We run driverless transport in three warehouses and still use drivers to move pallets between floor, conveyors and low racks. We want a driverless counterbalance stacker for this work; our own fitters will run and repair it.

1. Lift 1,000 kg at a 600 mm load centre through 1,500 mm in no more than 16 s. Tilt the load 3° forward and 5° back.
2. Take 800 × 1,200 mm EN 13698-1 pallets from the 800 mm end, and pallets with closed bases. Other pallets need fork widths of about 570 and 640 mm outside. Forks must interchange with our ISO 2328 class 2A stock.
3. Travel at 1.5 m/s empty and 1.0 m/s laden, indoors on level concrete.
4. Stack at right angles in a 3.0 m aisle with the 800 × 1,200 mm pallet and 200 mm total clearance.
5. Pass doors with the forks down: at most 2,400 mm high and 1,100 mm wide. Unladen mass at most 2,200 kg, for our floors.
6. Work 5 h between charges. Our docks charge 24 V batteries at 100 A through two contacts on the vehicle's left, 455 and 505 mm above the floor, with an infrared beacon at 386 mm.
7. Navigate by our existing wall reflectors, centred 2,100 mm above the floor.
8. Meet ISO 3691-4, with people walking in the same aisles.
9. Let two fitters change the drive tyre with a jack and hand tools, without lifting out the drive or removing the weights.
10. We expect 150 vehicles a year, at a price near €60,000 each.
11. The maker is a plate and sheet fabricator that also machines and assembles. Dedicated tooling may cost €15,000 in all, and the assembly bay has one 500 kg hoist.

# The design

**What the load asks of the truck**

Positions are x rearward from the fork face and z up from the floor.

1. **Tipping line.** Closed pallets allow nothing but forks beneath them, so the front wheels stand behind the fork face, at x 105. The load's moment is 1,000 × (600 + 105) mm = 705 kg m. A pallet stopped at the forks' 22 mm heel radius has its centre at 622 mm and gives 727 kg m.

2. **Weight and wheelbase.** I put the drive wheel at x 930, 825 mm behind the front axle. The truck is estimated at 1,900 kg, with about 1,085 kg m holding it down. That leaves (1,085 − 727) / 0.825 = 434 kg on the rear and 1,233 kg on each front wheel.

3. **Ballast.** About 805 kg of it stands beside the drive. One casting would exceed the hoist, and two would need patterns from the small tooling budget. Twelve full and four short flame-cut slabs, each 100 mm thick, need neither. M20 rods clamp them.

**Wheels in a narrow aisle**

4. **One driven, steered rear wheel.** Driven front wheels would keep their grip under load, but each leg is only 95 mm wide inside and the traction motor is 140 mm in diameter. The rear wheel steers ±90°, so the truck turns about the middle of its front axle. Its tail sweeps about 1,130 mm and the pallet about 1,390 mm; with 200 mm clearance the aisle is 2,720 mm.

5. **Traction.** Rolling drag, taken as 2%, is 2,900 × 9.81 × 0.02 = 570 N. The 1.5 kW motor and 25:1 gearbox give 115 N m, or 1,000 N at the 115 mm wheel radius. The bought gearbox is rated at 500 N m and 1,500 kg.

6. **Steering.** Empty, the drive wheel carries about 1,255 kg after the two castors take 30 kg each. Turning it on the spot needs about 0.6 × 12.3 kN × 75 mm / 4 = 138 N m. The servo, 40:1 reducer and 5:1 gear pair give 200 N m. A four-point slewing bearing carries the unit.

7. **Front wheels.** The 140 mm polyurethane tyres are rated at 1,750 kg. On the 25 mm axle, each bearing load acts 18.5 mm from the cheek's middle: 6,050 N × 18.5 / 1,534 mm³ = 73 MPa. Hardened 42CrMo4 suits the ground seats.

**A mast that passes the door**

8. **Single stage.** A two-stage mast would be lower, but adds a second pair of rails and rollers. Lift plus roller spacing is 1,500 + 280 = 1,780 mm, which fits an 1,825 mm upright ending at z 1,960. The 2,400 mm door permits this, and the price decides for it.

9. **Uprights and rollers.** A rolled mast profile comes sawn and tapped, and saves machining a welded channel. The four 88.4 mm combined rollers each carry about 18 kN upright, and the upper two nearly 19 kN at 3° forward, against 20 kN allowed for the pair of roller and profile. As the carriage's weight is estimated, this sum has to be repeated with the weighed carriage before release.

10. **Two rams, chains at 2:1.** One central ram would rise straight ahead of the navigation lidar. Two 40 mm rams behind the uprights, with 750 mm stroke, give 2 × 1,257 mm² × 10.5 MPa × 0.93 / 2 = 12.3 kN at the carriage. Load and carriage need about 11.6 kN. The pump's 8.3 l/min lifts at 110 mm/s.

11. **Rod diameter.** At full lift the sheave stands 934 mm above the barrel. As a fixed cantilever, a 32 mm rod buckles at 30.6 kN; the relief allows 13.4 kN. A 25 mm rod would buckle at 11.4 kN. Flexing of the barrel lowers both figures, so this needs a load test.

12. **Tilt.** The pivot is at z 650 and two cylinders push the mast's foot at z 215, leaving the body above for battery and pump. They hold about 11 kN m upright and 12 kN m at full lift and 3° forward; at 120 bar they give 28.0 kN × 0.435 m = 12.2 kN m, and at the 140 bar relief 14.2 kN m. Load-holding valves lock them.

**Pallets, people and docks**

13. **Forks.** Bought class 2A forks latch at 500, 572 and 644 mm outside width. A sprung flap senses the pallet; the tips carry photosensors.

14. **Navigation and protection.** The lidar stands on the mast head, with its window at z 2,077 to 2,122. Two scanners on the leg roots are turned 50° outward to see along the flanks, and a third looks rearward. Stop buttons stand on both uprights and both rear corners. Two-channel stops remove drive torque, pump enables and brake supply.

15. **Energy.** The battery holds 24 V × 200 Ah = 4.8 kWh. At an estimated mean of 0.72 kW, 5 h needs 3.6 kWh. Two copper pads face the dock's contacts, with the beacon sensor beneath.

16. **Cables and hoses.** Mast leads rise in box-tube ducts. The carriage cable hangs in an energy chain of 75 mm radius, over eight times its 9 mm diameter. Six hoses serve the rams and tilt cylinders, and each lift ram has a burst valve.

**Making 150 a year**

- Chassis, mast and carriage plates: laser- or flame-cut S355, bent where needed and welded. The two carriage bars are milled to the class 2A lip. Pivot seats are bored after welding, so that they line up.
- Sensor head, sensor brackets and backrest: S235 sheet, plate and bar.
- Pins, hubs and sheaves: turned; pins and sheave treads are induction hardened, and bearing seats ground where needed.
- Ram barrels: honed tube, threaded at the mouth for bronze glands.
- Side and rear covers: 2 mm steel. Top cover: vacuum-formed ABS, whose single-sided tool suits the budget; its walls have 3° draft.
- Bought: gearbox, motors, slewing bearing, pump unit, tilt cylinders, forks, chains, battery and sensors.

**Assembly and repair**

1. Weld, bore and coat the frames; fit front wheels, castors and tilt cylinders.
2. Stack the ballast, then lower in the drive, pump, battery and controller plate.
3. Build the mast with carriage and rams, about 425 kg, and hang it on its two pins.
4. Connect and bleed the hydraulics; fit scanners, bumper and covers; calibrate.

For a tyre change, four M10 bolts release bumper, hatch and rear scanner together. Steered to 90°, the wheel shows its five bolts and leaves through a 280 mm opening.

**Check against the brief**

- Payload and lift: stroke met, 2 × 750 = 1,500 mm. Force met by calculation: 12.3 kN at 105 bar is 6% above the estimated need, and the lift relief opens at 115 bar. The pressure under 1,000 kg has to be measured before release. Stability **missed**. With overload, full lift and forward tilt, the estimated margin is only about 5%. That is too little near people, so the truck needs more ballast. How much, and where it fits beside or behind the drive, has to be worked out: the full slabs already end just below the controls, and the drive wheel can take at most another 1,500 − 1,255 = 245 kg. Stability is then to be tested.
- Lift time: met by calculation, 13.6 s of 16 s. Tilt: 3° and 5°, met from 150 mm of lift upward.
- Pallets, fork widths and fork standard: met, with class 2A forks at 500, 572 and 644 mm outside. Your stock forks fit the carriage, but lack the tapped holes that carry the tip sensors and conduits. Drilling can start cracks, so each pair of stock forks gets eight steel pads, 8 mm thick, tapped for the same screws and bonded to the inner flanks; their grip is to be tested on the first pair.
- Speed: 1.5 m/s empty is to be tested; it needs about 3,110 rpm from a motor rated at 2,900 rpm, though at light load; its maker's curve must show about 2 N m there, or the gear ratio must drop. Laden, 1.0 m/s is met with forks trailing, at 2,080 rpm, and **missed with forks leading**, where I allow 0.3 m/s: only the rear wheel brakes, and stopping unloads it. Front-wheel brakes would cure this, but crowd the legs and raise the price: may loads travel forks trailing, with only the last approach forks first?
- Aisle: met, about 2,720 of 3,000 mm. Height: met, 2,145 mm upright and about 2,155 mm tilted forward, of 2,400 mm. Width: met, 980 of 1,100 mm, over the axle heads.
- Mass: 1,900 kg estimated, and up to 1,900 + 245 = 2,145 kg with the added ballast; to be weighed.
- Five hours' work: to be tested. Dock positions: met, with pads centred at 455.5 and 504.5 mm and the sensor at 386 mm, on the left.
- Reflectors: height met with the mast upright. The lidar tilts with the mast, and 5° moves its beam 0.87 m at 10 m; the ram heads also cross its view above about 1,030 mm of lift, and the backrest above about 1,210 mm. Navigation then is to be tested. A tilted beam would miss reflectors ahead, so the vehicle controller lets the truck set off only when the mast's inclinometer reads upright, and tilts the mast only at standstill. On the move the reading doesn't count, since pulling away and braking disturb it. Loads then ride without back tilt; whether they stay put as it pulls away and brakes is to be tested.
- ISO 3691-4: **missed** until the added ballast makes the truck stable enough; then to be tested. A pallet carried low and leading also hides the strip ahead of it from the leg scanners, so a safety detector that sees past the load must be added.
- Tyre change: met by layout; to be tried by two fitters. Hand tools cannot press a tyre, so each warehouse gets a spare hub with its tyre already pressed on, and the maker presses a new tyre onto the hub that comes off.
- Hoist: met for the mast with its carriage, an estimated 425 kg; the bare chassis is to be weighed. Tooling: not costed.
- Price: not costed. The single-stage mast, rolled uprights, cut ballast and bought drive serve it.

The model that follows has neither the added ballast, this detector nor the pads for stock forks yet. I am holding its release for the ballast, the detector, the open points above and for your answer on travel with forks leading; the pads can wait until a stock fork is fitted.

design.py (build123d, millimetres) builds the pieces and their assembly, and ends with product, the parts list, where each made piece names the folder of its shop programs. Part 1 of 6:

FILE: design.py
"""Driverless counterbalance stacker, 1000 kg. x runs rearward from the fork face, y to the truck's right, z up."""

import functools
import math

from build123d import *


def sind(angle):
    return math.sin(math.radians(angle))


def cosd(angle):
    return math.cos(math.radians(angle))


def tand(angle):
    return math.tan(math.radians(angle))


# ------------------------------------------------------------------ features
SUB = Mode.SUBTRACT
BASED = (Align.CENTER, Align.CENTER, Align.MIN)
PITCH = {3: 0.5, 4: 0.7, 5: 0.8, 6: 1, 8: 1.25, 10: 1.5, 12: 1.75, 16: 2, 20: 2.5, 16.66: 1.337}  # ISO 261 coarse, and Rc 3/8
CLEAR = {3: 3.4, 4: 4.5, 5: 5.5, 6: 6.6, 8: 9, 10: 11, 12: 13.5, 16: 17.5, 20: 22}  # ISO 273 medium


def plan(z=0):
    """Sketch plane (x, y) that faces up."""
    return Plane.XY.offset(z)


def side(y=0):
    """Sketch plane (x, z) that faces left."""
    return Plane.XZ.offset(-y)


def across(x=0):
    """Sketch plane (y, z) that faces rearward."""
    return Plane.YZ.offset(x)


def mirrored(half):
    """An outline that is symmetric about its second axis, from one half."""
    return [*half, *[(-p[0], *p[1:]) for p in half[::-1] if p[0]]]


def grid(us, vs):
    return [(u, v) for u in us for v in vs]


def pair(u, about=0):
    return (about - u, about + u)


def ring(diameter, count, start=0):
    return [(diameter / 2 * cosd(start + 360 * k / count), diameter / 2 * sind(start + 360 * k / count)) for k in range(count)]


def box_points(u0, u1, v0, v1, r=0):
    return [(u0, v0, r), (u1, v0, r), (u1, v1, r), (u0, v1, r)]


def outline(points, plane=Plane.XY):
    """A sketch through corners (u, v) or (u, v, radius)."""
    turn = sum(a[0] * b[1] - a[1] * b[0] for a, b in zip(points, [*points[1:], points[0]]))
    with BuildSketch(plane) as sketch:
        Polygon(*[p[:2] for p in points[:: 1 if turn > 0 else -1]], align=None)
        for p in points:
            if len(p) == 3 and p[2]:
                fillet(sketch.vertices().sort_by_distance((p[0], p[1], 0))[0], p[2])
    return sketch.sketch


def beside(path, by):
    """The open path moved to its left."""
    ways = [(Vector(*b[:2]) - Vector(*a[:2])).normalized() for a, b in zip(path, path[1:])]
    lefts = [Vector(-w.Y, w.X) for w in ways]
    mitres = [(a + b) / (1 + a.dot(b)) for a, b in zip([lefts[0], *lefts], [*lefts, lefts[-1]])]
    return [(p[0] + by * m.X, p[1] + by * m.Y) for p, m in zip(path, mitres)]


def folded(path, t, radius, plane=Plane.XY):
    """The section of a sheet that lies to the left of the path, bent to an inside radius at each corner."""
    lefts = [(b[0] - a[0]) * (c[1] - b[1]) > (b[1] - a[1]) * (c[0] - b[0]) for a, b, c in zip(path, path[1:], path[2:])]
    near = [0, *[radius + t * left for left in lefts], 0]
    far = [0, *[radius + t * (not left) for left in lefts], 0]
    return outline([(*p, r) for p, r in zip(path, near)] + [(*p, r) for p, r in zip(beside(path, t), far)][::-1], plane)


def block(x0, x1, y0, y1, z0, z1, r=0, mode=Mode.ADD):
    extrude(outline(box_points(x0, x1, y0, y1, r), plan(z0)), z1 - z0, mode=mode)


def bosses(plane, spots, d, height, mode=Mode.ADD):
    """Round bosses that rise from the plane, or sink from it if the height is negative."""
    with Locations(*[plane * Pos(u, v, height / 2) for u, v in spots]):
        Cylinder(d / 2, abs(height), mode=mode)


def holes(plane, spots, d, depth):
    """Plain holes, along the plane's normal if depth is positive."""
    bosses(plane, spots, d, depth, SUB)


def lathed(points, place=Location(), mode=Mode.ADD):
    """A half section (radius, height), revolved."""
    revolve(place * outline(points, Plane.XZ), Axis(place), mode=mode)


def tapped(plane, spots, d, depth):
    """Blind tapped holes: the thread, its core drilled three pitches deeper, and the drill's point."""
    way, core = math.copysign(1, depth), (d - PITCH[d]) / 2
    deep = depth + way * 3 * PITCH[d]
    for u, v in spots:
        lathed([(0, 0), (d / 2, 0), (d / 2, depth), (core, depth), (core, deep), (0, deep + way * core / tand(59))], plane * Pos(u, v), SUB)


def countersunk(plane, spots, d, depth):
    """Through holes for ISO 10642 screws whose heads lie in the plane."""
    way, head, hole = math.copysign(1, depth), 1.12 * d, CLEAR[d] / 2
    for u, v in spots:
        lathed([(0, 0), (head, 0), (hole, way * (head - hole)), (hole, depth), (0, depth)], plane * Pos(u, v), SUB)


def slots(plane, spots, length, width, depth, angle=0):
    with BuildSketch(plane) as sketch:
        with Locations(*spots):
            SlotOverall(length, width, rotation=angle)
    extrude(sketch.sketch, depth, mode=SUB)


def window(plane, u0, u1, v0, v1, depth, r=0):
    extrude(outline(box_points(u0, u1, v0, v1, r), plane), depth, mode=SUB)


def facing(at, way):
    """A place whose z points that way."""
    return Plane(at, z_dir=way).location


def places(plane, spots, flip=False):
    """Places on a sketch plane, with z along its normal or against it."""
    return [plane * Pos(u, v) * Rot(180 * flip, 0, 0) for u, v in spots]


def outward(y, spots):
    """Places on the left and on the right, with z pointing out."""
    return places(side(-y), spots) + places(side(y), spots, flip=True)


def both(y, x=0, z=0):
    return [Pos(x, -y, z), Pos(x, y, z)]


def opposed(y, x=0, z=0):
    """Left and right; the left one is turned half round."""
    return [Pos(x, -y, z) * Rot(0, 0, 180), Pos(x, y, z)]


def on(seats, spots=((0, 0),), z=0, flip=False):
    """Places on each of the seats, in the seat's own coordinates."""
    return [seat * Pos(u, v, z) * Rot(180 * flip, 0, 0) for seat in seats for u, v in spots]


def hexagon(flats, z0, z1, mode=Mode.ADD):
    extrude(outline(ring(flats / cosd(30), 6), plan(z0)), z1 - z0, mode=mode)


# ------------------------------------------------------------------ ratings
PAYLOAD_KG, LOAD_CENTRE = 1000, 600  # an EN 13698-1 pallet, taken from its 800 end
LIFT, RAM_STROKE, LOW_LIFT = 1500, 750, 300  # above the low lift the forks count as raised
TILT_FORWARD, TILT_BACK, STEER = 3, 5, 90
WORKING_BAR, RELIEF_BAR, EFFICIENCY = 120, 140, 0.93
LIFT_BAR, LIFT_RELIEF_BAR = 105, 115  # the lift port has its own relief, which opens at 1170 kg

# ------------------------------------------------------------------ body
BODY_Y, BODY_FRONT, CORNER_X = 440, 394, 1010
BODY_REAR, CORNER_ANGLE = 1120, 55  # rear wall
REAR_Y = BODY_Y - (BODY_REAR - CORNER_X) * tand(CORNER_ANGLE)
CLEARANCE, SKIRT_LOW, SKIRT_TOP, SKIRT_T, SKIRT_DIP = 62, 35, 300, 10, (832, 870)
CORNER_R = 25
FRAME_T, FRAME_TOP, FRAME_END = 8, 1040, 235  # side frames under the covers
FRAME_WINDOWS = [(535, 705, 350, 560), (760, 950, 350, 610), (530, 650, 670, 980), (715, 950, 670, 980)]
INNER_Y, INNER_REAR = BODY_Y - SKIRT_T, BODY_REAR - SKIRT_T
BULK_X, BULK_T = 464, 20
BULK_REAR = BULK_X + BULK_T
TILT_WINDOW = (85, 228, 165, 262)
MAST_CABLE_HOLE, SCANNER_CABLE_HOLE = (328, 250), (372, 222)
MAST_SLEEVE, LEAD_SLEEVE, LARGE_GROMMET, SMALL_GROMMET = (56, 52), (22, 18), (30, 22), (16.5, 9)  # hole and bore
FLOOR_T, WALL_X, WALL_T = 20, 745, 15  # floor and cross wall
SOLE_X, FLOOR_WINDOW = 225, (510, 728, 30, 230)
WELL_Y, WELL_T, DECK_Z, DECK_T = 180, 25, 375, 25  # drive well
SHELF_X, SHELF_Z, SHELF_T = 690, 150, 20  # castor and ballast shelves
TRAY_Z, TRAY_T = 280, 10  # battery tray
SLAB_T, SLABS, TIE_RODS, TIE_ROD_L = 100, 6, [(950, 385), (1030, 262)], 850  # ballast
TOP_SLABS, TOP_SLAB_X = 2, 900  # short ones, behind the controls
BUMPER_Z, BUMPER_T, BUMPER_REAR, BUMPER_Y, BUMPER_GAP = 50, 40, 1190, 460, 2
BUMPER_NOSE_Y = 120  # between its two rubber strips the steel runs out under the rear scanner
BUMPER_RIM, BUMPER_STRIP_T, BUMPER_STRIP_R = [(CORNER_X + 10, -BUMPER_Y), (1080, -BUMPER_Y), (BUMPER_REAR, -320), (BUMPER_REAR, -BUMPER_NOSE_Y)], 15, 20
WHEEL_WAY, HATCH, HATCH_T, HATCH_SCREWS = (140, 250), (185, 290), 10, grid(pair(162), (115, 260))  # half widths and tops of the skirts' opening and of its plate
STRIP_X, STRIP_H = (790, 985), 14
STRIP_PLAY = 0.5  # at each end of the light bar in its notch
COVER_T, LOOSE_M6 = 2, 7.5  # the loose hole takes up the drift of the welded frame
COVER_EDGE = [(394, 1040), (418, 1045), (475, 1078, 400), (536, 1106, 400), (603, 1126, 400), (665, 1138), (703, 1165), (870, 1165), (995, 1104)]
COVER_STUDS = [(442, 325), (505, 1005), (920, 1010)]  # reached from the front and from above
COVER_SCREWS_Z, REAR_SCREW_Y = (340, 670, 1000), 255
PANEL_X, PANEL_Z, PILLAR_Y = BULK_X - COVER_T, 750, (350, 362)
PANEL_SCREWS = grid(pair(310), (775, 1020))
PULL_Z, PULL, PULL_POCKET = 989, (116, 48, 2), (104, 36, 18)
LOUVRE_Y, LOUVRE_Z, LOUVRE_PITCH, LOUVRES = 188, 872, 15.5, 6
CHARGE_AT, CHARGE_PLATE, CHARGE_SCREWS = (620, 485), (242, 282), (212, 248)
BLOCK_Z, BLOCK, PAD, PAD_PITCH, PAD_SCREWS, PAD_STUD_X = 480, (162, 104, 12), (114, 39, 10), 49, 43, 13
PAD_PLAY, DOCK_SENSOR_Z = 0.4, 386
FAN_AT, FAN_SCREWS, SPEAKER_AT, PENDANT_AT = (0, 860), 105, (-160, 860), (160, 860)
REAR_RAIL_H, OUTLETS, OUTLET_FLANGE, OUTLET_D, OUTLET_SCREWS = 90, grid(pair(110), [995]), (78, 54, 5), 46, grid(pair(31), [0])  # battery disconnect and charging socket
SOCKET_FUSE_AT = (0, OUTLETS[0][1])

# top cover
TOP_AT, TOP_DRAFT, TOP_WALL, TOP_FILLET, TOP_ROUND = (757, 0, FRAME_TOP + 0.5), 3, 3, 4, 7
ARCH_R, ARCH_AT, ARCH_BEVEL = 1210, (965, 44), (402, 14)
RIDGE, CONSOLE_ANGLE = (862, 1250), 28
TOP_TRAY = [(492, 1280), (512, 1136), (785, 1178), (862, 1280)], [(-294, 1120), (294, 1120), (318, 1290), (-318, 1290)]
TOP_HUMP = [(470, 1100), (880, 1100), (880, 1244), (470, 1139)], [(-190, 1110), (190, 1110), (135, 1260), (-135, 1260)]
RECESS_AT, RECESS_Z, RECESS_D = (547, 358), 1158, 44
CONSOLE = Plane((RIDGE[0], 0, RIDGE[1]), (cosd(CONSOLE_ANGLE), 0, -sind(CONSOLE_ANGLE)), (sind(CONSOLE_ANGLE), 0, cosd(CONSOLE_ANGLE)))
REAR_STOPS, KEY_AT, SELECTORS = grid([180], pair(334)), (150, -160), [(105, 160), (165, -240)]
CONTROL_HOLE = 22.3  # 22 mm controls, IEC 60947-5-1
DISPLAY_AT, DISPLAY_SCREWS, CONSOLE_SCREWS = (135, 0), (130, 190), grid([258], pair(222))

# ------------------------------------------------------------------ legs and wheels
LEG_Y, CHEEK_T, HOOD_T, LEG_TOP = (362, 487), 15, 6, 150
LEG_NOSE, LEG_KNEE, LEG_TAIL_ANGLE = [(20, 53), (20, 112), (81, LEG_TOP)], 435, 28
LEG_SOLE = [(212, CLEARANCE), (174, 28), (41, 28)]
WHEEL_Y = sum(LEG_Y) / 2
AXLE_X, WHEEL_D, WHEEL_W, HUB_D = 105, 140, 90, 110
BEARING, END_PLAY = (25, 62, 17), 0.4  # 6305
SHIM = 2  # at each welded width a pack of shim rings is chosen at assembly, from none to twice this
BEARING_PRESS, TYRE_PRESS = 0.02, 0.08  # bearing seats N7, against a shoulder; the tyre seats are knurled as well
SCANNER_AT, SCANNER_D, SCANNER_H, SCANNER_SCREWS, SCANNER_BRACKET_T = (325, 437), 100, 98, 15, 4
SCANNER_GAP, LEVELLERS, LEVELLER = 2, ring(62, 3), (5, 8)  # two screws draw it up against three set screws, which level it by 1.5 degrees each way
SCANNER_TURN = 50  # outward, so that the 85 degree dead sector lies in the body and the field runs back along the flank
SCANNER_SOCKET, SCANNER_PLUG_HOLE = SCANNER_CABLE_HOLE[1] - LEG_TOP, 26
REAR_SCANNER_X, REAR_SCANNER, REAR_LEAD = 1156, (64, 80), (1080, -140, 112)  # its lead has an angled plug, and rises through the deck
BAY_Y, BAY_TOP, BAY_T = 36, BUMPER_Z + BUMPER_T + 84, 10  # it stands in a bay of the hatch, between two kerbs and under a roof
CASTOR_AT, CASTOR_D, CASTOR_TRAIL, CASTOR_BOLTS = (930, 320), 100, 35, (80, 60)

# ------------------------------------------------------------------ drive unit
DRIVE_X, DRIVE_D, DRIVE_W, DRIVE_HUB_D, WHEEL_PCD = 930, 230, 75, 190, 80
MODULE, RING_TEETH, PINION_TEETH, GEAR_W, BACKLASH = 3, 100, 20, 30, 0.15
PINION_BEARING = 225
PINION_OFFSET = MODULE * (RING_TEETH + PINION_TEETH) / 2
PINION_AT = (PINION_OFFSET * cosd(PINION_BEARING), PINION_OFFSET * sind(PINION_BEARING))
SLEW_BORE, SLEW_RACE, SLEW_OD, SLEW_H, SLEW_PILOT, INNER_PCD, OUTER_PCD = 180, 240, 300, 35, 250, 210, 276
RING_Z = DECK_Z - SLEW_H - 4 - GEAR_W
DECK_BOLTS, DECK_EYES = grid(pair(155), pair(WELL_Y + WELL_T / 2)), grid([0], pair(165))
SERVO_NOSE, SERVO_PCD, SERVO_SHAFT, KEYWAY = 50, 76, 20, (6, 2.8)
HELICAL_RATIO, BEVEL_RATIO, BEVEL_Y = 4, 6.25, 80
MOTOR_D, MOTOR_H, MOTOR_PCD, BRAKE_H, BRAKE_PCD, ENCODER_PCD = 140, 260, 158, 48.4, 112, 70
MOTOR_Z = RING_Z + GEAR_W + SLEW_H
MOTOR_SPIGOT, SERVO_SPIGOT, SPIGOT_PLAY = (130, 4), (50, 3), 0.04
HORN_R, HORN_Z, SWITCH_GAP = 166, 270, 2

# ------------------------------------------------------------------ mast
MAST_REAR, MAST_Y, MAST_Z = 337, 318, (135, 1960)
MAST_DEPTH, MAST_W, MAST_WEB, MAST_WALL, MAST_ROOT = 135.4, 53, 12.7, 23, 5
MAST_X = MAST_REAR - MAST_DEPTH / 2
TIE_T, FOOT_Z, FOOT_T, FOOT_REAR = 25, 120, 45, 425
LIFTING_EYE = (330, 354)
STRIKER_Z, STRIKER_T, STRIKER_Y, STRIKER_GAP = 170, 25, 282, 3  # it passes inside the pivot lug's 8 mm fillet weld
LIFT_STOP_Y, LIFT_STOP_T, LIFT_STOP_H, OVERRUN = (273, 305), 15, 64, 10  # the rams end the lift, and these only keep the carriage in the mast
LIFT_STOP_Z = STRIKER_Z + STRIKER_T + LIFT + OVERRUN
LIFT_STOP_SCREWS = grid([290], [LIFT_STOP_Z + LIFT_STOP_H / 2 + 20 * k for k in (-1, 0, 1)])
MID_Z, MID_X, MID_T = (1294, 1359), (258, 458), 20
PIVOT, PIVOT_D, BUSH_D, KEEPER_ARM = (394, 650), 40, 44, 45
LUG_T, BRACKET_T, BRACKET_Y, GUSSET_Z = 25, 25, MAST_Y + 2.5 + SHIM, (387, 579)
TILT_Y, TILT_Z, TILT_X, TILT_CLOSED, TILT_STROKE, TILT_PIN_D, EYE_W, EAR_T = 120, 215, (395, 705), 286, 63, 20, 25, 12
TILT_PIN_Y = EYE_W / 2 + 0.5 + EAR_T
TILT_GRIP, TILT_PIN_PLAY, AXLE_GRIP = 2 * TILT_PIN_Y + SHIM, 0.2, LEG_Y[1] - LEG_Y[0] + SHIM
DUCT, DUCT_R, DUCT_SLEEVE = (35, 20, 2), 3, (13, 11)
DUCT_X, DUCT_Z, DUCT_ENDS = 238.5, (273.5, 1830.5), (404, 362)
STOP_AT, STOP_SCREWS, STOP_PAD_T, DUCT_OUTLETS = (295, 1122), [(-22, 24), (22, -24)], 8, (1018, 1385)
STATION_W, STATION_BASE, FOOT_OUTLET = 68, 24, 10  # the outlet under the duct's foot also drains it
RAM_X, RAM_Y, RAM_OD, RAM_BORE, ROD_D = 388, 245, 50, 40, 32
RAM_Z, BASE_H, PORT_Z, PORT_D, BARREL_L = FOOT_Z + FOOT_T, 138, 45, 16.66, 995
FOOT_THREAD, PORT_DEPTH, OIL_WAY, BASE_POCKET = 20, 14, 9, (24, 10)
GLAND_THREAD, GLAND_PITCH, GLAND_IN, GLAND_OUT, SPANNER = 44, 1.5, 36, 10, (4, 4.2, 3)
BARREL_THREAD, BARREL_RELIEF, BARREL_MOUTH = 17, 22, (42, 50)  # the mouth centres the gland, and lets the seal pass the breather
PISTON_HOLE, PISTON_SOCKET, STOP_TUBE = 12.5, 5, (33, 39)
O_RING, O_RING_SEAT, BREATHER_Z = (14, 2), (18, 1.5), BARREL_L - 43
PISTON_Z, PISTON_H, ROD_TOP = RAM_Z + BASE_H + 11, 47, 1410
BARREL_TOP = RAM_Z + BASE_H + BARREL_L
STRAP_Z, STRAP_D, STRAP_LEG, STAY_T = 1272, 8, 96, 10
SHEAVE_Z, SHEAVE_R, SHEAVE_W, TREAD_W, GUARD, GUARD_T = 1482, 50, 36, 20, (70, 50, 150), 5
TREAD_R = 1  # in the corners of the hardened tread
CHAIN_PITCH, CHAIN_W, CHAIN_H, CHAIN_LINKS = 15.875, 17, 14, 75  # leaf chain LL1044
ANCHOR_ARM, ANCHOR_THREAD, ANCHOR_PIN = 20, (-18, 50), 72  # each anchor takes up 24, and the two 4 % of the chain, which is changed at 3 %
ANCHOR_Z = 2 * (SHEAVE_Z - ANCHOR_PIN) + math.pi * SHEAVE_R - CHAIN_LINKS * CHAIN_PITCH - MID_Z[0]
LUG_Y, LUG_H, CHAIN_KEEPER = 17, 20, (30, 20, 12)  # chain lug; the keeper
PIN_TIP, STUD = 5.5, (10, 16, 8, 13)  # shoulder screw ISO 7379: shoulder, its length, thread, its length
GAUGE_BOX, GAUGE_SCREWS = (380, 104, 186, 1215, 1303), grid((122, 170), (1230, 1288))
WIRE_AT = (405, 170)
INCLINOMETER_AT = (60, 1326)
TRUNK_D, TRAIL, TRAIL_R, TRAIL_END = 9, (26, 23), 75, 30  # the carriage cable trails in a hanging energy chain, bent to 8 diameters
TRAIL_AT, TRAIL_Z, TRAIL_SCREWS, CABLE_LUG_T, CABLE_LUG_H = (400, -190), 500, grid([0], (12, 28)), 5, 60

# sensor head
HEAD_X, HEAD_T, HEAD_SILL = (500, 661), 5, 1788
HEAD_EDGE = [(MAST_REAR, 1662), (455, 1662, 10), (482, 1735, 40), (508, 1760, 40), (630, HEAD_SILL)]
HEAD_HOLES, HEAD_FACE_X = [(406, 1871, 28), (406, 1715, 24)], 535
CHEEK_RIB_END, CHEEK_RIB_W, CHEEK_RIB_Z = 420, 25, 1840
HEAD_ENTRY, BOOM_OUTLET = (580, 1835), (22, 1905)
LAMP_AT, LAMP, LAMP_SCREWS = (405, 1786), (80, 190, 36), 55
LID, LID_SCREWS = (507, 655, 290), grid([562], pair(275)) + grid([518], pair(105))
PEDESTAL, PEDESTAL_T, PEDESTAL_SCREWS = (540, 652, 100), 12, grid((555, 638), pair(78))
LIDAR_X, LIDAR_POSTS, GUARD_TRAY_X, GUARD_TRAY_H = 600, grid(pair(36), pair(36)), 484, (60, 81)
LIDAR_Z, LIDAR_POST, LIDAR = MAST_Z[1] + HEAD_T + PEDESTAL_T + 3, 25, (106, 72, 45, 140)
LIDAR_PLUG_HOLE = 44
BOOM_Y, BOOM_TOP, BOOM_END, BOOM_H, BOOM_T = 60, 1931, 1029, 43, 3
LOWER_EYE, LOWER_AIM, UPPER_EYE, UPPER_AIM = (1000, 1848), 230, (1070, 1900), 70
EYE_D, EYE_L, EYE_SEAT_T = 60, 52, 5
SHIELD_T, SHIELD_FLAT, SHIELD_WING, SHIELD_ANGLE, SHIELD_W = 4, 34, (46, 56), 22, 24

# ------------------------------------------------------------------ carriage and forks
FORK_L, FORK_W, FORK_T, FORK_Y, FORK_Z, FORK_TOP, HEEL_R = 1150, 100, 40, 272, 5, 515, 22
FORK_TAPER, FORK_TIP, FORK_HOLE_Z = 400, (12, 28, 55), 176
CLIPS_X, TIP_SENSOR_X, CONDUIT_D, CONDUIT_IN = (-540, -282, -40), -1010, 8, 10
FORK_DROP, CARRIAGE_H, LIP_T, LIP_H, LIP_ANGLE, LIP_R = 76, 407, 16, 13, 20, 1.5  # ISO 2328 class 2A
CARRIAGE_Z = FORK_Z + FORK_DROP
CARRIAGE_TOP = CARRIAGE_Z + CARRIAGE_H
BAR_Y, BAR_T, BAR_H, POST_Y, NOTCH_W = 345, 25, (60, 80), 166, 16
BAR_REAR = FORK_T + BAR_T
BAR_END = BAR_Y - 2  # the bars stop short of the posts' edges, so that the backrest passes them and seats on the posts
NOTCHES = (0, *[s * y for y in (200, 236, FORK_Y) for s in (-1, 1)])  # at 200 the forks enter the 800 end of an EN 13698-1 pallet
HOOK_W, HOOK_REAR, LATCH_X, LATCH_THREAD, LATCH_DEPTH, LATCH_L = 50, 80, 53, 20, 23, 20
PLATE_Y, PLATE_T, PLATE_Z, ROLLER_Z = 241, 20, (62, 595), (160, 440)
MAST_SWITCH_AT, SWITCH_LUG_Y, SWITCH_LUG_T = (165, PLATE_Z[0] + LOW_LIFT), 277, 8  # the right roller plate damps it as long as the forks are low
ROLLER_D, STUB_D, ROLLER_H, ROLLER_W, ROLLER_PLAY = 88.4, 45, 44, 30, 0.3  # combined roller 4.058
PLATE_REAR = RAM_X - SHEAVE_R - ANCHOR_ARM
CROSS_X, CROSS_T, CROSS_Z, CAMERA_Z = 150, 12, (472, 577), 537
TIP_CABLE_HOLES, JUNCTION_AT = grid(pair(182), [CARRIAGE_TOP + 13]), (-115, 549)  # midway between the forks' settings
REST_W, REST_T, REST_Z, REST_R, RAIL_Z, REST_PITCH, REST_BOLTS_Z = 45, 8, (143, 870), 45, 576, 138, (240, 365)
FLAP, FLAP_Y, FLAP_T, FLAP_RIM, FLAP_TRAVEL = [(-28, 25), (-28, 118), (-3, 145)], 110, 3, 14, 30
FLAP_ROD_AT, FLAP_SPRING, FLAP_ROD_D, FLAP_PLAY = (85, 44), (19, 22), 10, 0.2
GUIDE_SCREWS = grid(pair(80), [CARRIAGE_Z + 44])
GUIDE_T, GUIDE_TUBE, GUIDE_BUSH, GUIDE_LEAD_Y, VANE_T = 25, (12, 16, 105), (15, 18, 1), 36, 3  # tube: bore, outside, length; bush: length, flange, its thickness

# ------------------------------------------------------------------ power and controls
BATTERY_AT, BATTERY, BATTERY_FEET, BATTERY_FOOT_T = (584, -90), (180, 460, 440), grid(pair(60), pair(245)), 6
PUMP_AT, MANIFOLD_Z, PUMP_BOLTS = (565, 265), 520, grid(pair(40, 265), [560])
HOSE_X, HOSE_Y, HOSE_PITCH, PRESSURE_AT = 662, 190, 30, (503, 217)
DESK_X, DESK_T, DESK_Y, DESK_Z, DESK_SCREWS = 684, 8, 400, (790, 1150), grid(pair(385), (830, 1010))
DESK = across(DESK_X + DESK_T)
CONTACTORS = {"main": -289, "charge": -347, "backup": -231, "lift": 310}
UNITS = {  # place on the controller plate, size, and screws about its middle
    **{name: ((y, 880), (50, 100, 70), grid([0], pair(42))) for name, y in CONTACTORS.items()},
    "branches": ((-172, 880), (40, 120, 30), grid([0], pair(52))),
    "traction": ((-50, 880), (180, 135, 60), grid(pair(80), pair(60))),
    "steering": ((115, 880), (110, 135, 50), grid(pair(45), pair(60))),
    "pump": ((225, 880), (90, 135, 60), grid([0], pair(60))),
    "board": ((-280, 1025), (160, 100, 1.6), grid(pair(74), pair(44))),
    "rail": ((-7, 1020), (360, 35, 7.5), grid(pair(172), [0])),
    "computer": ((272, 1015), (170, 90, 60), grid(pair(76), pair(30))),
    **{name: ((y, 1120), (120, 40, 30), grid(pair(52), [0])) for name, y in (("charge fuse", -280), ("fuse", -140))},
    "converter": ((272, 1108), (135, 70, 45), grid(pair(60), [0])),
}
RAIL_UNITS = {"safety": (-110, 132, 134), "vehicle": (-18, 48, 90), "signals": (32, 48, 90), "network": (92, 68, 90), "radio": (143, 30, 90)}  # place along the rail, width, height
MODULE_T = 70
BOARD, BOARD_GAP = UNITS["board"][1], 12
SOCKET_H, PLUG_PITCH = 12, 24  # M12 field plugs, IEC 61076-2-101, are 20 across


def sockets(names, columns, pitch, d, top=0):
    """Named sockets (u, v, diameter) in rows from the top."""
    return {name: ((k % columns - (columns - 1) / 2) * pitch, top - k // columns * pitch, d) for k, name in enumerate(names.split(", "))}


SOCKETS = {
    "fuse": sockets("out, control, in", 3, 30, 16),
    "charge fuse": sockets("in, out", 2, 56, 16),
    "branches": sockets("steering, precharge, in", 1, 30, 16, 30),
    **{name: {**sockets("in, out", 2, 26, 16, -18), **sockets("coil, mirror", 2, PLUG_PITCH, 10, 22)} for name in CONTACTORS},
    "traction": {**sockets("plus, u, v, w, minus", 5, 34, 18, -30), **sockets("bus in, logic, torque off, encoder, bus out", 5, 34, 12, 32)},
    "steering": {**sockets("plus, motor, minus", 3, 34, 14, -30), **sockets("bus in, logic, torque off, encoder, bus out", 5, 22, 12, 32)},
    "pump": {**sockets("plus, motor plus, minus, motor minus", 2, 36, 18, 0), **sockets("bus in, logic, enables, valves", 4, 22, 12, 36)},
    "converter": sockets("in, out", 2, 60, 12),
    "board": {**sockets("supply, converter, safety, vehicle, network, drives, precharge", 8, 17, 8, -34), "key": (-30, 38, 8), "relay": (51, 38, 8)},
    "computer": sockets("network, display, supply", 3, 50, 14),
    "safety": sockets(
        "supply, left stop, right stop, mode, reset, network, left station, left scanner, rear scanner, right scanner, right station, height, "
        "relay, pilot, pendant, pressure, angle, bus, charge coil, charge mirror, centre, speed, lift coil, lift mirror, "
        "main coil, main mirror, brake, hold valve, steering off, pump enables, backup coil, backup mirror, traction off", 6, 22, 12, 55
    ),
    "vehicle": sockets("supply, network, battery, bus, tilt, height, pendant", 2, 22, 12, 33),
    "signals": sockets("left strip, right strip, lamp, fan, dock, speaker, supply, bus", 2, 22, 12, 33),
    "network": sockets("vehicle, safety, computer, lidar, upper eye, lower eye, carriage, radio, supply", 3, 22, 12, 22),
    "radio": sockets("antenna, network, supply", 1, 30, 10, 30),
}
JUNCTION, JUNCTION_SCREWS, JUNCTION_SOCKETS = (146, 50, 30), grid(pair(65), [0]), sockets("left tip, trunk, flap, camera, right tip", 5, PLUG_PITCH, 12)
INCLINOMETER = (62, 36, 18)


# ------------------------------------------------------------------ chassis
def wall_line(inset, x0, y1):
    """The body's left wall in plan, from x0 round the left rear corner to y1."""
    return beside([(x0, -BODY_Y), (CORNER_X, -BODY_Y), (BODY_REAR, -REAR_Y), (BODY_REAR, -y1)], inset)


def corner_plane(inset=0):
    """The left rear corner's slanted face, looking out, about its middle."""
    a, b = wall_line(0, 0, 0)[1:3]
    return Plane(((a[0] + b[0]) / 2, (a[1] + b[1]) / 2, 0), (cosd(CORNER_ANGLE), sind(CORNER_ANGLE), 0), (sind(CORNER_ANGLE), -cosd(CORNER_ANGLE), 0)).offset(-inset)


def opposite(left):
    """The right-hand piece to a left-hand one."""
    with BuildPart() as right:
        add(left)
        mirror(about=Plane.XZ, mode=Mode.REPLACE)
    return right.part


def make_bulkhead():
    with BuildPart() as plate:
        extrude(outline(box_points(-INNER_Y, INNER_Y, CLEARANCE + FLOOR_T, FRAME_TOP), across(BULK_X)), BULK_T)
        window(across(BULK_X), -280, 280, 800, 1014, BULK_T, 20)
        y0, y1, z0, z1 = TILT_WINDOW
        for s in (-1, 1):
            window(across(BULK_X), s * y0, s * y1, z0, z1, BULK_T, 20)
        holes(across(BULK_X), grid(pair(MAST_CABLE_HOLE[0]), MAST_CABLE_HOLE[1:]), MAST_SLEEVE[0], BULK_T)
        holes(across(BULK_X), grid(pair(SCANNER_CABLE_HOLE[0]), SCANNER_CABLE_HOLE[1:]), LEAD_SLEEVE[0], BULK_T)
        holes(across(BULK_X), PUMP_BOLTS, CLEAR[10], BULK_T)
        holes(across(BULK_X), PANEL_SCREWS, 6, BULK_T)
    return plate.part


def make_floor_plate():
    """Its tongues close both legs into boxes; the tilt cylinders, their pins and their unions are reached through its windows."""
    _, knee, end = leg_tail(CHEEK_T)
    inner = -LEG_Y[0] - CHEEK_T
    half = [(BULK_X, inner), (SOLE_X, inner), (SOLE_X, knee[1]), (*knee, CORNER_R), end, (end[0], -INNER_Y), (WALL_X, -INNER_Y)]
    x0, x1, y0, y1 = FLOOR_WINDOW
    with BuildPart() as plate:
        extrude(outline(half + [(x, -y, *r) for x, y, *r in half[::-1]], plan(CLEARANCE)), FLOOR_T)
        for s in (-1, 1):
            window(plan(CLEARANCE), x0, x1, s * y0, s * y1, FLOOR_T, 30)
    return plate.part


def make_cross_wall():
    with BuildPart() as plate:
        half = [(INNER_Y, CLEARANCE), (INNER_Y, SHELF_Z), (WELL_Y + WELL_T, SHELF_Z), (WELL_Y + WELL_T, DECK_Z)]
        extrude(outline(mirrored(half), across(WALL_X)), WALL_T)
        holes(across(WALL_X), [(0, HORN_Z)], 12, WALL_T)
    return plate.part


def make_well_wall():
    with BuildPart() as plate:
        extrude(outline(box_points(WALL_X + WALL_T, INNER_REAR, CLEARANCE, DECK_Z), side()), WELL_T / 2, both=True)
        tapped(plan(DECK_Z), [(DRIVE_X + x, 0) for x, y in DECK_BOLTS if y > 0], 10, -24)
    return plate.part


def castor_bolts():
    return grid(pair(CASTOR_BOLTS[0] / 2), pair(CASTOR_BOLTS[1] / 2))


def make_ballast_shelf():
    """Drawn for the left; turned over for the right."""
    with BuildPart() as plate:
        wall = wall_line(SKIRT_T, SHELF_X, WELL_Y + WELL_T)
        corners = [wall[0], (*wall[1], CORNER_R - SKIRT_T), (*wall[2], CORNER_R - SKIRT_T), wall[3], (SHELF_X, wall[3][1])]
        extrude(outline(corners), SHELF_T / 2, both=True)
        holes(plan(-SHELF_T / 2), [(x, -y) for x, y in TIE_RODS], 20, SHELF_T)
        holes(plan(-SHELF_T / 2), [(CASTOR_AT[0] + x, y - CASTOR_AT[1]) for x, y in castor_bolts()], 8, SHELF_T)
    return plate.part


def ballast(front):
    with BuildPart() as slab:
        wall = wall_line(SKIRT_T + 10, front, WELL_Y + WELL_T + 10)
        extrude(outline([(*p, 20) for p in (*wall, (front, wall[3][1]))]), SLAB_T / 2, both=True)
        holes(plan(-SLAB_T / 2), [(x, -y) for x, y in TIE_RODS], 24, SLAB_T)
    return slab.part


def make_ballast_slab():
    return ballast(SHELF_X + 5)


def make_top_slab():
    return ballast(TOP_SLAB_X)


def make_battery_tray():
    with BuildPart() as plate:
        block(BULK_REAR, SHELF_X - 4, -INNER_Y, INNER_Y, TRAY_Z, TRAY_Z + TRAY_T)
        window(plan(TRAY_Z), HOSE_X - 18, SHELF_X + 20, HOSE_Y - 16, HOSE_Y + 5 * HOSE_PITCH + 16, TRAY_T, 10)
        for s in (-1, 1):
            window(plan(TRAY_Z), 520, 620, s * 358, s * 412, TRAY_T, 15)
        holes(plan(TRAY_Z), [(BATTERY_AT[0] + x, BATTERY_AT[1] + y) for x, y in BATTERY_FEET], 8, TRAY_T)
    return plate.part


@functools.cache
def make_left_skirt():
    tail, floor = leg_tail(CHEEK_T)[2][0], CLEARANCE + FLOOR_T
    with BuildPart() as skirt:
        extrude(folded(wall_line(0, BODY_FRONT, 0), SKIRT_T, CORNER_R - SKIRT_T, plan(SKIRT_LOW)), SKIRT_TOP - SKIRT_LOW)
        below = [(BODY_FRONT, LEG_TOP), (BULK_X, LEG_TOP), (BULK_X, floor), (tail, floor), (tail, CLEARANCE), (SKIRT_DIP[0], CLEARANCE, 30), (SKIRT_DIP[1], SKIRT_LOW), (SKIRT_DIP[1], 0), (BODY_FRONT, 0)]
        extrude(outline(below, side(-INNER_Y)), SKIRT_T, mode=SUB)
        window(side(-INNER_Y), STRIP_X[0] - STRIP_PLAY, STRIP_X[1] + STRIP_PLAY, SKIRT_TOP - STRIP_H, SKIRT_TOP, SKIRT_T)
        window(across(INNER_REAR), *pair(WHEEL_WAY[0]), 0, WHEEL_WAY[1], SKIRT_T, 20)
        holes(across(INNER_REAR), [p for p in HATCH_SCREWS if p[0] < 0], 10, SKIRT_T)
    return skirt.part


def make_right_skirt():
    return opposite(make_left_skirt())


def charge_screws():
    return grid(pair(CHARGE_SCREWS[0] / 2, CHARGE_AT[0]), pair(CHARGE_SCREWS[1] / 2, CHARGE_AT[1]))


@functools.cache
def make_left_frame():
    with BuildPart() as frame:
        extrude(folded(wall_line(COVER_T, BULK_X, FRAME_END), FRAME_T, CORNER_R - SKIRT_T, plan(SKIRT_TOP)), FRAME_TOP - SKIRT_TOP)
        x, z = COVER_STUDS[0]
        extrude(outline([(BULK_X, SKIRT_TOP), (BULK_X, z + 25), (x - 17, z + 25, 10), (x - 17, SKIRT_TOP)], side(-INNER_Y)), FRAME_T)
        for x0, x1, z0, z1 in FRAME_WINDOWS:
            window(side(-INNER_Y), x0, x1, z0, z1, FRAME_T, 20)
        holes(side(-INNER_Y), charge_screws(), 6, FRAME_T)
        holes(side(-INNER_Y), COVER_STUDS, 9, FRAME_T)
        holes(corner_plane(COVER_T), grid([0], COVER_SCREWS_Z), 6, -FRAME_T)
        holes(across(INNER_REAR), grid([-REAR_SCREW_Y], COVER_SCREWS_Z), 6, FRAME_T)
    return frame.part


def make_right_frame():
    return opposite(make_left_frame())


def make_rear_rail():
    with BuildPart() as rail:
        extrude(outline(box_points(-FRAME_END, FRAME_END, FRAME_TOP - REAR_RAIL_H, FRAME_TOP), across(INNER_REAR)), FRAME_T)
        holes(across(INNER_REAR), OUTLETS, OUTLET_D, FRAME_T)
        holes(across(INNER_REAR), [(y + u, z + v) for y, z in OUTLETS for u, v in OUTLET_SCREWS], 5, FRAME_T)
        holes(across(INNER_REAR), [(SOCKET_FUSE_AT[0] + u, SOCKET_FUSE_AT[1] + v) for u, v in UNITS["charge fuse"][2]], 5, FRAME_T)
    return rail.part


def make_plate_lug():
    with BuildPart() as lug:
        extrude(outline([(-INNER_Y, 800), (-368, 800, 10), (-368, 1030, 10), (-INNER_Y, 1030)], across()), FRAME_T / 2, both=True)
        holes(across(-FRAME_T / 2), [p for p in DESK_SCREWS if p[0] < 0], 6, FRAME_T)
    return lug.part


def make_front_horn():  # carries the top cover
    with BuildPart() as horn:
        x, top = RECESS_AT[0], RECESS_Z - TOP_WALL
        corners = [(BULK_REAR, 960), (BULK_REAR, 1035), (x - 12, 1090, 20), (x - 12, top), (x + 12, top), (x + 12, 1050, 30)]
        extrude(outline(corners, side()), EAR_T / 2, both=True)
        tapped(plan(top), [(x, 0)], 6, -14)
    return horn.part


def make_rear_horn():  # carries the top cover
    seat = CONSOLE.offset(-TOP_WALL)
    a, b, c = (seat.from_local_coords((CONSOLE_SCREWS[0][0] + u, 0, w)) for u, w in ((-12, 0), (12, 0), (12, -40)))
    with BuildPart() as horn:
        extrude(outline([(INNER_REAR, 975), (INNER_REAR, 1030), (c.X + 25, 1045, 10), (b.X, b.Z), (a.X, a.Z), (a.X - 25, a.Z - 40, 20), (a.X - 10, 1010, 20)], side()), EAR_T / 2, both=True)
        tapped(seat, [(CONSOLE_SCREWS[0][0], 0)], 6, -14)
    return horn.part


def make_bumper():
    """It bears on the skirts' rear faces, and stands clear of their corners."""
    gap = BUMPER_GAP / cosd(CORNER_ANGLE)
    inner = [(BODY_REAR, -REAR_Y - gap, CORNER_R), (CORNER_X + 10, 10 * tand(CORNER_ANGLE) - BODY_Y - gap)]
    tip, a, b, end = beside(BUMPER_RIM, BUMPER_STRIP_T)
    nose = BUMPER_GAP - BUMPER_NOSE_Y
    half = [*inner, tip, (*a, BUMPER_STRIP_R), (*b, BUMPER_STRIP_R), (end[0], nose, BUMPER_GAP), (BUMPER_REAR, nose, 5)]
    with BuildPart() as bumper:
        extrude(outline(half + [(x, -y, *r) for x, y, *r in half[::-1]], plan(BUMPER_Z)), BUMPER_T)
        holes(plan(BUMPER_Z), [(REAR_SCANNER_X + u, v) for u, v in scanner_screws()], CLEAR[5], BUMPER_T)
    return bumper.part


def make_bumper_strip():
    """As it lies bonded round the left corner, about its middle height."""
    with BuildPart() as strip:
        extrude(folded(BUMPER_RIM, BUMPER_STRIP_T, BUMPER_STRIP_R), BUMPER_T / 2, both=True)
        outside = strip.faces().filter_by(Axis.X).sort_by(Axis.X)[-1]
        fillet(outside.edges().filter_by(Axis.Y), 6)
    return strip.part


def make_wheel_hatch():
    """It comes off with the bumper and the rear scanner; steered to 90 degrees, the drive wheel then shows its bolts, and comes out rearward."""
    (y, top), z = HATCH, BUMPER_Z + BUMPER_T
    with BuildPart() as hatch:
        extrude(outline(mirrored([(BAY_Y, BAY_TOP, 3), (BAY_Y, z), (y, z), (y, top, 15)]), across(BODY_REAR)), HATCH_T)
        holes(across(BODY_REAR), HATCH_SCREWS, CLEAR[10], HATCH_T)
    return hatch.part


def make_bay_kerb():  # stays under the scan plane
    x, z = BODY_REAR + HATCH_T, BUMPER_Z + BUMPER_T
    with BuildPart() as kerb:
        extrude(outline([(x, z), (BUMPER_REAR, z), (BUMPER_REAR, z + 46, 8), (x, z + 46)], side()), BAY_T / 2, both=True)
    return kerb.part


def make_bay_roof():
    x = BODY_REAR + HATCH_T
    with BuildPart() as roof:
        extrude(outline([(x, -80), (BUMPER_REAR, -45, 15), (BUMPER_REAR, 45, 15), (x, 80)], plan(BAY_TOP)), BAY_T)
    return roof.part


def leg_tail(inset):
    """The left outer cheek in plan: straight, then bent in until its inner face meets the skirt."""
    run = (LEG_Y[1] - BODY_Y - CHEEK_T * cosd(LEG_TAIL_ANGLE)) / tand(LEG_TAIL_ANGLE)
    return beside([(0, -LEG_Y[1]), (LEG_KNEE, -LEG_Y[1]), (LEG_KNEE + run, run * tand(LEG_TAIL_ANGLE) - LEG_Y[1])], inset)


def leg_side(rear):
    return outline([*LEG_NOSE, (rear, LEG_TOP), (rear, CLEARANCE), *[(*p, 15) for p in LEG_SOLE]], side())


@functools.cache
def make_left_cheek():
    with BuildPart() as cheek:
        extrude(folded(leg_tail(0), CHEEK_T, CORNER_R), LEG_TOP)
        extrude(leg_side(WALL_X), LEG_Y[1], mode=Mode.INTERSECT)
        holes(side(-LEG_Y[1]), [(AXLE_X, WHEEL_D / 2)], BEARING[0], -CHEEK_T)
    return cheek.part


def make_right_cheek():
    return opposite(make_left_cheek())


def make_inner_cheek():
    with BuildPart() as cheek:
        extrude(leg_side(BULK_X), CHEEK_T / 2, both=True)
        holes(side(CHEEK_T / 2), [(AXLE_X, WHEEL_D / 2)], BEARING[0], CHEEK_T)
    return cheek.part


@functools.cache
def make_left_hood():
    start, knee, end = leg_tail(CHEEK_T)
    inner = -LEG_Y[0] - CHEEK_T
    with BuildPart() as hood:
        extrude(folded([(WALL_X, LEG_TOP), *LEG_NOSE[::-1]], HOOD_T, 8, side()), LEG_Y[1])
        seen_from_above = [start, (*knee, CORNER_R), end, (BULK_X, -BODY_Y), (BULK_X, inner), (0, inner)]
        extrude(outline(seen_from_above), LEG_TOP + 1, mode=Mode.INTERSECT)
    return hood.part


def make_right_hood():
    return opposite(make_left_hood())


def scanner_screws():
    return grid([0], pair(SCANNER_SCREWS))


def make_scanner_bracket():
    """About the scanner's axis: a leg behind it and a roof over it."""
    back, rise, t = SCANNER_D / 2 + 3, SCANNER_H + 2 * SCANNER_GAP, SCANNER_BRACKET_T
    with BuildPart() as bracket:
        extrude(folded([(back + t, 0), (back + t, rise + t), (-38, rise + t)], t, t, side()), 38, both=True)
        extrude(outline([(-38, -38, 37), (back + t, -38), (back + t, 38), (-38, 38, 37)]), rise + t, mode=Mode.INTERSECT)
        holes(plan(rise), scanner_screws(), CLEAR[5], t)
        holes(plan(rise), LEVELLERS, LEVELLER[0], t)
        holes(across(back), [(0, SCANNER_SOCKET)], SCANNER_PLUG_HOLE, t)
    return bracket.part


def make_pivot_bracket():
    x, z = PIVOT
    with BuildPart() as plate:
        corners = [(BULK_X, 360), (382, 360, 10), (334, 405, 10), (334, z + 46, 30), (x + 30, z + 46, 30), (BULK_X, z - 10)]
        extrude(outline(corners, side()), BRACKET_T / 2, both=True)
        holes(side(BRACKET_T / 2), [PIVOT], PIVOT_D, BRACKET_T)
        holes(side(BRACKET_T / 2), [(x - KEEPER_ARM, z)], 8, BRACKET_T)
    return plate.part


def make_pivot_gusset():
    root = -BRACKET_Y - BRACKET_T
    with BuildPart() as plate:
        extrude(outline([(376, root), (BULK_X, root), (BULK_X, -424), (452, -424), (376, root - 10)]), 5, both=True)
    return plate.part


def make_chassis_ear():
    x = TILT_X[1]
    with BuildPart() as ear:
        extrude(outline([(WALL_X, TILT_Z - 45), (WALL_X, TILT_Z + 45), (x - 22, TILT_Z + 20, 20), (x - 22, TILT_Z - 20, 20)], side()), EAR_T / 2, both=True)
        holes(side(EAR_T / 2), [(x, TILT_Z)], TILT_PIN_D, EAR_T)
    return ear.part


# ------------------------------------------------------------------ covers
def make_front_panel():
    half = [(BODY_FRONT, -BODY_Y + 3), (BODY_FRONT, -PILLAR_Y[1]), (PANEL_X, -PILLAR_Y[0])]
    with BuildPart() as panel:
        extrude(folded([*[(x, -y) for x, y in half], *half[::-1]], COVER_T, 5, plan(PANEL_Z)), FRAME_TOP - PANEL_Z)
        slots(across(PANEL_X), grid(pair(LOUVRE_Y), [LOUVRE_Z + k * LOUVRE_PITCH for k in range(LOUVRES)]), 75, 7, COVER_T)
        window(across(PANEL_X), *pair(PULL_POCKET[0] / 2 + 0.2), *pair(PULL_POCKET[1] / 2 + 0.2, PULL_Z), COVER_T, 3)
        holes(across(PANEL_X), PANEL_SCREWS, LOOSE_M6, COVER_T)
    return panel.part


def side_cover():
    wall = wall_line(0, BODY_FRONT, 0)
    end = (BODY_REAR - 10 * cosd(CORNER_ANGLE), -REAR_Y - 10 * sind(CORNER_ANGLE))
    with BuildPart() as cover:
        extrude(folded([*wall[:2], end], COVER_T, CORNER_R - COVER_T, plan(SKIRT_TOP + 2)), 900)
        extrude(outline([*COVER_EDGE, (BODY_REAR, COVER_EDGE[-1][1]), (BODY_REAR, 1300), (BODY_FRONT, 1300)], side()), BODY_Y, mode=SUB)
        extrude(outline([(-78, COVER_EDGE[-1][1]), (100, 1040), (100, 1300), (-78, 1300)], corner_plane()), -COVER_T, mode=SUB)
        holes(corner_plane(), grid([0], COVER_SCREWS_Z), LOOSE_M6, -COVER_T)
    return cover.part


def make_left_cover():
    (x, z), (w, h) = CHARGE_AT, CHARGE_PLATE
    with BuildPart() as cover:
        add(side_cover())
        window(side(-BODY_Y), *pair(w / 2 + 1, x), *pair(h / 2 + 1, z), -COVER_T, 4)
    return cover.part


def make_right_cover():
    return opposite(side_cover())


def fan_screws():
    return grid(pair(FAN_SCREWS / 2, FAN_AT[0]), pair(FAN_SCREWS / 2, FAN_AT[1]))


def speaker_screws():
    return grid(pair(42, SPEAKER_AT[0]), SPEAKER_AT[1:])

def make_rear_cover():
    face = across(BODY_REAR - COVER_T)
    with BuildPart() as cover:
        extrude(outline(box_points(-272, 272, SKIRT_TOP + 2, FRAME_TOP - 2, 5), face), COVER_T)
        slots(face, [(FAN_AT[0], FAN_AT[1] + 12 * k) for k in range(-3, 4)], 84, 6, COVER_T)
        slots(face, [(SPEAKER_AT[0], SPEAKER_AT[1] + 10 * k) for k in range(-2, 3)], 44, 4, COVER_T)
        holes(face, grid(pair(REAR_SCREW_Y), COVER_SCREWS_Z), LOOSE_M6, COVER_T)
        holes(face, fan_screws() + speaker_screws(), CLEAR[4], COVER_T)
        holes(face, [PENDANT_AT], CONTROL_HOLE, COVER_T)
        for y, z in OUTLETS:
            window(face, *pair(OUTLET_FLANGE[0] / 2 + 2, y), *pair(OUTLET_FLANGE[1] / 2 + 2, z), COVER_T, 10)
    return cover.part


def inset(points, by):
    """An anticlockwise outline, moved inward."""
    return beside([points[-1], *points, points[0]], by)[1:-1]


def creases(solid, convex, above):
    """The sharp outside or inside edges above a height."""
    sides = {}
    for face in solid.faces():
        for edge in face.edges():
            sides.setdefault(edge, []).append((face.normal_at(edge @ 0.5), edge % 0.5))
    turn = {edge: s[0][0].cross(s[-1][0]).dot(s[0][1]) for edge, s in sides.items() if (edge @ 0.5).Z > above}
    return [edge for edge, value in turn.items() if value * (1 if convex else -1) > 0.01]


def two_views(profile, section, by):
    return extrude(outline(inset(profile, by), side()), BODY_Y, both=True, mode=Mode.PRIVATE) & extrude(outline(inset(section, by), across()), BODY_REAR, mode=Mode.PRIVATE)


@functools.cache
def top_form(wall, bottom):
    """The top cover as a solid, a wall's thickness inside its skin."""
    half = [(PANEL_X, -PILLAR_Y[0]), (BODY_FRONT, -PILLAR_Y[1]), *wall_line(COVER_T + 0.5, BODY_FRONT, 0)[:3]]
    rim = half + [(x, -y) for x, y in half[::-1]]
    crown, drop = ARCH_BEVEL
    with BuildPart() as form:
        loft([outline(inset(rim, wall + (z - FRAME_TOP) * tand(TOP_DRAFT)), plan(z)) for z in (bottom, 1270)], ruled=True)
        fillet([e for e in form.edges() if e.center().X > 900 and abs((e % 0).Z) > 0.9], CORNER_R - COVER_T - wall)
        arch = beside([(ARCH_R - drop, -445), (ARCH_R, -crown), (ARCH_R, crown), (ARCH_R - drop, 445)], wall)
        lathed([(0, arch[0][1]), *arch, (0, arch[-1][1])], Pos(ARCH_AT[0], 0, ARCH_AT[1]) * Rot(90, 0, 0) * Rot(0, 0, -90), Mode.INTERSECT)
        slope = beside([(RIDGE[0] + run, RIDGE[1] - run * tand(CONSOLE_ANGLE)) for run in (270, -50)], wall)
        extrude(outline([*slope, (slope[0][0], 1300)], side()), BODY_Y, both=True, mode=SUB)
        add(two_views(*TOP_TRAY, -wall) - two_views(*TOP_HUMP, wall), mode=SUB)
        dish = beside([(RECESS_D / 2 + 20, RECESS_Z + 50), (RECESS_D / 2, RECESS_Z), (0, RECESS_Z)], wall)
        for y in pair(RECESS_AT[1]):
            lathed([*dish, (0, dish[0][1])], Pos(RECESS_AT[0], y, 0), SUB)
        fillet(creases(form.part, False, bottom + 1), TOP_FILLET + wall)
        fillet(creases(form.part, True, bottom + 1), TOP_ROUND - wall)
    return form.part


def display_screws():
    return grid(pair(DISPLAY_SCREWS[0] / 2, DISPLAY_AT[0]), pair(DISPLAY_SCREWS[1] / 2, DISPLAY_AT[1]))


def make_top_cover():
    own = Pos(*TOP_AT).inverse()
    console = Plane(own * CONSOLE.location)
    with BuildPart() as cover:
        add(own * top_form(0, TOP_AT[2]))
        add(own * top_form(TOP_WALL, FRAME_TOP - 15), mode=SUB)
        holes(console.offset(1), [*REAR_STOPS, KEY_AT, *SELECTORS, DISPLAY_AT], CONTROL_HOLE, -8)
        holes(console.offset(1), display_screws(), CLEAR[4], -8)
        holes(console.offset(1), CONSOLE_SCREWS, LOOSE_M6, -8)
        holes(Plane(own * plan(RECESS_Z + 1).location), grid(RECESS_AT[:1], pair(RECESS_AT[1])), LOOSE_M6, -8)
    return cover.part


def pad_spots(us):
    return grid(us, pair(PAD_PITCH / 2))


def block_screws():
    return grid(pair(BLOCK[0] / 2 - 11), pair(30))


def make_charging_plate():
    """About its middle, outer face on z = 0."""
    up = BLOCK_Z - CHARGE_AT[1]
    with BuildPart() as plate:
        extrude(outline(box_points(*pair(CHARGE_PLATE[0] / 2), *pair(CHARGE_PLATE[1] / 2), 3)), -COVER_T)
        holes(plan(), grid(pair(CHARGE_SCREWS[0] / 2), pair(CHARGE_SCREWS[1] / 2)), CLEAR[6], -COVER_T)
        holes(plan(), [(u, v + up) for u, v in block_screws()], CLEAR[5], -COVER_T)
        window(plan(), -58, 58, up - 42, up + 42, -COVER_T, 6)
        holes(plan(), [(0, DOCK_SENSOR_Z - CHARGE_AT[1])], 18.5, -COVER_T)
    return plate.part


def make_charging_block():
    w, h, t = BLOCK
    with BuildPart() as insulator:
        block(-w / 2, w / 2, -h / 2, h / 2, 0, t, 3)
        for v in pair(PAD_PITCH / 2):
            window(plan(t), *pair((PAD[0] + PAD_PLAY) / 2), *pair((PAD[1] + PAD_PLAY) / 2, v), 1 - PAD[2], 3.2)
        holes(plan(), pad_spots(pair(PAD_SCREWS)), CLEAR[4], t)
        holes(plan(), pad_spots([PAD_STUD_X]), 18, t)
        holes(plan(), block_screws(), 5, t)
    return insulator.part


def make_charging_pad():
    w, h, t = PAD
    with BuildPart() as pad:
        block(-w / 2, w / 2, -h / 2, h / 2, 0, t, 3.5)
        holes(plan(), grid(pair(PAD_SCREWS), [0]), 4, t)
        holes(plan(), [(PAD_STUD_X, 0)], 8, t)
    return pad.part


def make_controller_plate():
    with BuildPart() as plate:
        extrude(outline(box_points(-DESK_Y, DESK_Y, *DESK_Z, 10), DESK), -DESK_T)
        holes(DESK, DESK_SCREWS, LOOSE_M6, -DESK_T)
        for name in UNITS:
            holes(DESK, unit_screws(name), 3 if name == "board" else 5, -DESK_T)
    return plate.part


def unit_screws(name):
    (y, z), _, screws = UNITS[name]
    return [(y + u, z + v) for u, v in screws]


def make_distribution_board():
    with BuildPart() as board:
        block(*pair(BOARD[0] / 2), *pair(BOARD[1] / 2), 0, BOARD[2])
        holes(plan(), UNITS["board"][2], 3.2, BOARD[2])
        u, v, _ = SOCKETS["board"]["supply"]
        holes(plan(), grid(pair(6.2, u), [v - 3.2]), 3, BOARD[2])  # pegs of the supply plug
    return board.part


# ------------------------------------------------------------------ wheels, pins and the drive unit
def tube_points(bore, od, length, edge=0.5, z=0):
    """The half section of a sleeve with chamfered ends."""
    r, R, top = bore / 2, od / 2, z + length
    return [(r + edge, z), (R - edge, z), (R, z + edge), (R, top - edge), (R - edge, top), (r + edge, top), (r, top - edge), (r, z + edge)]
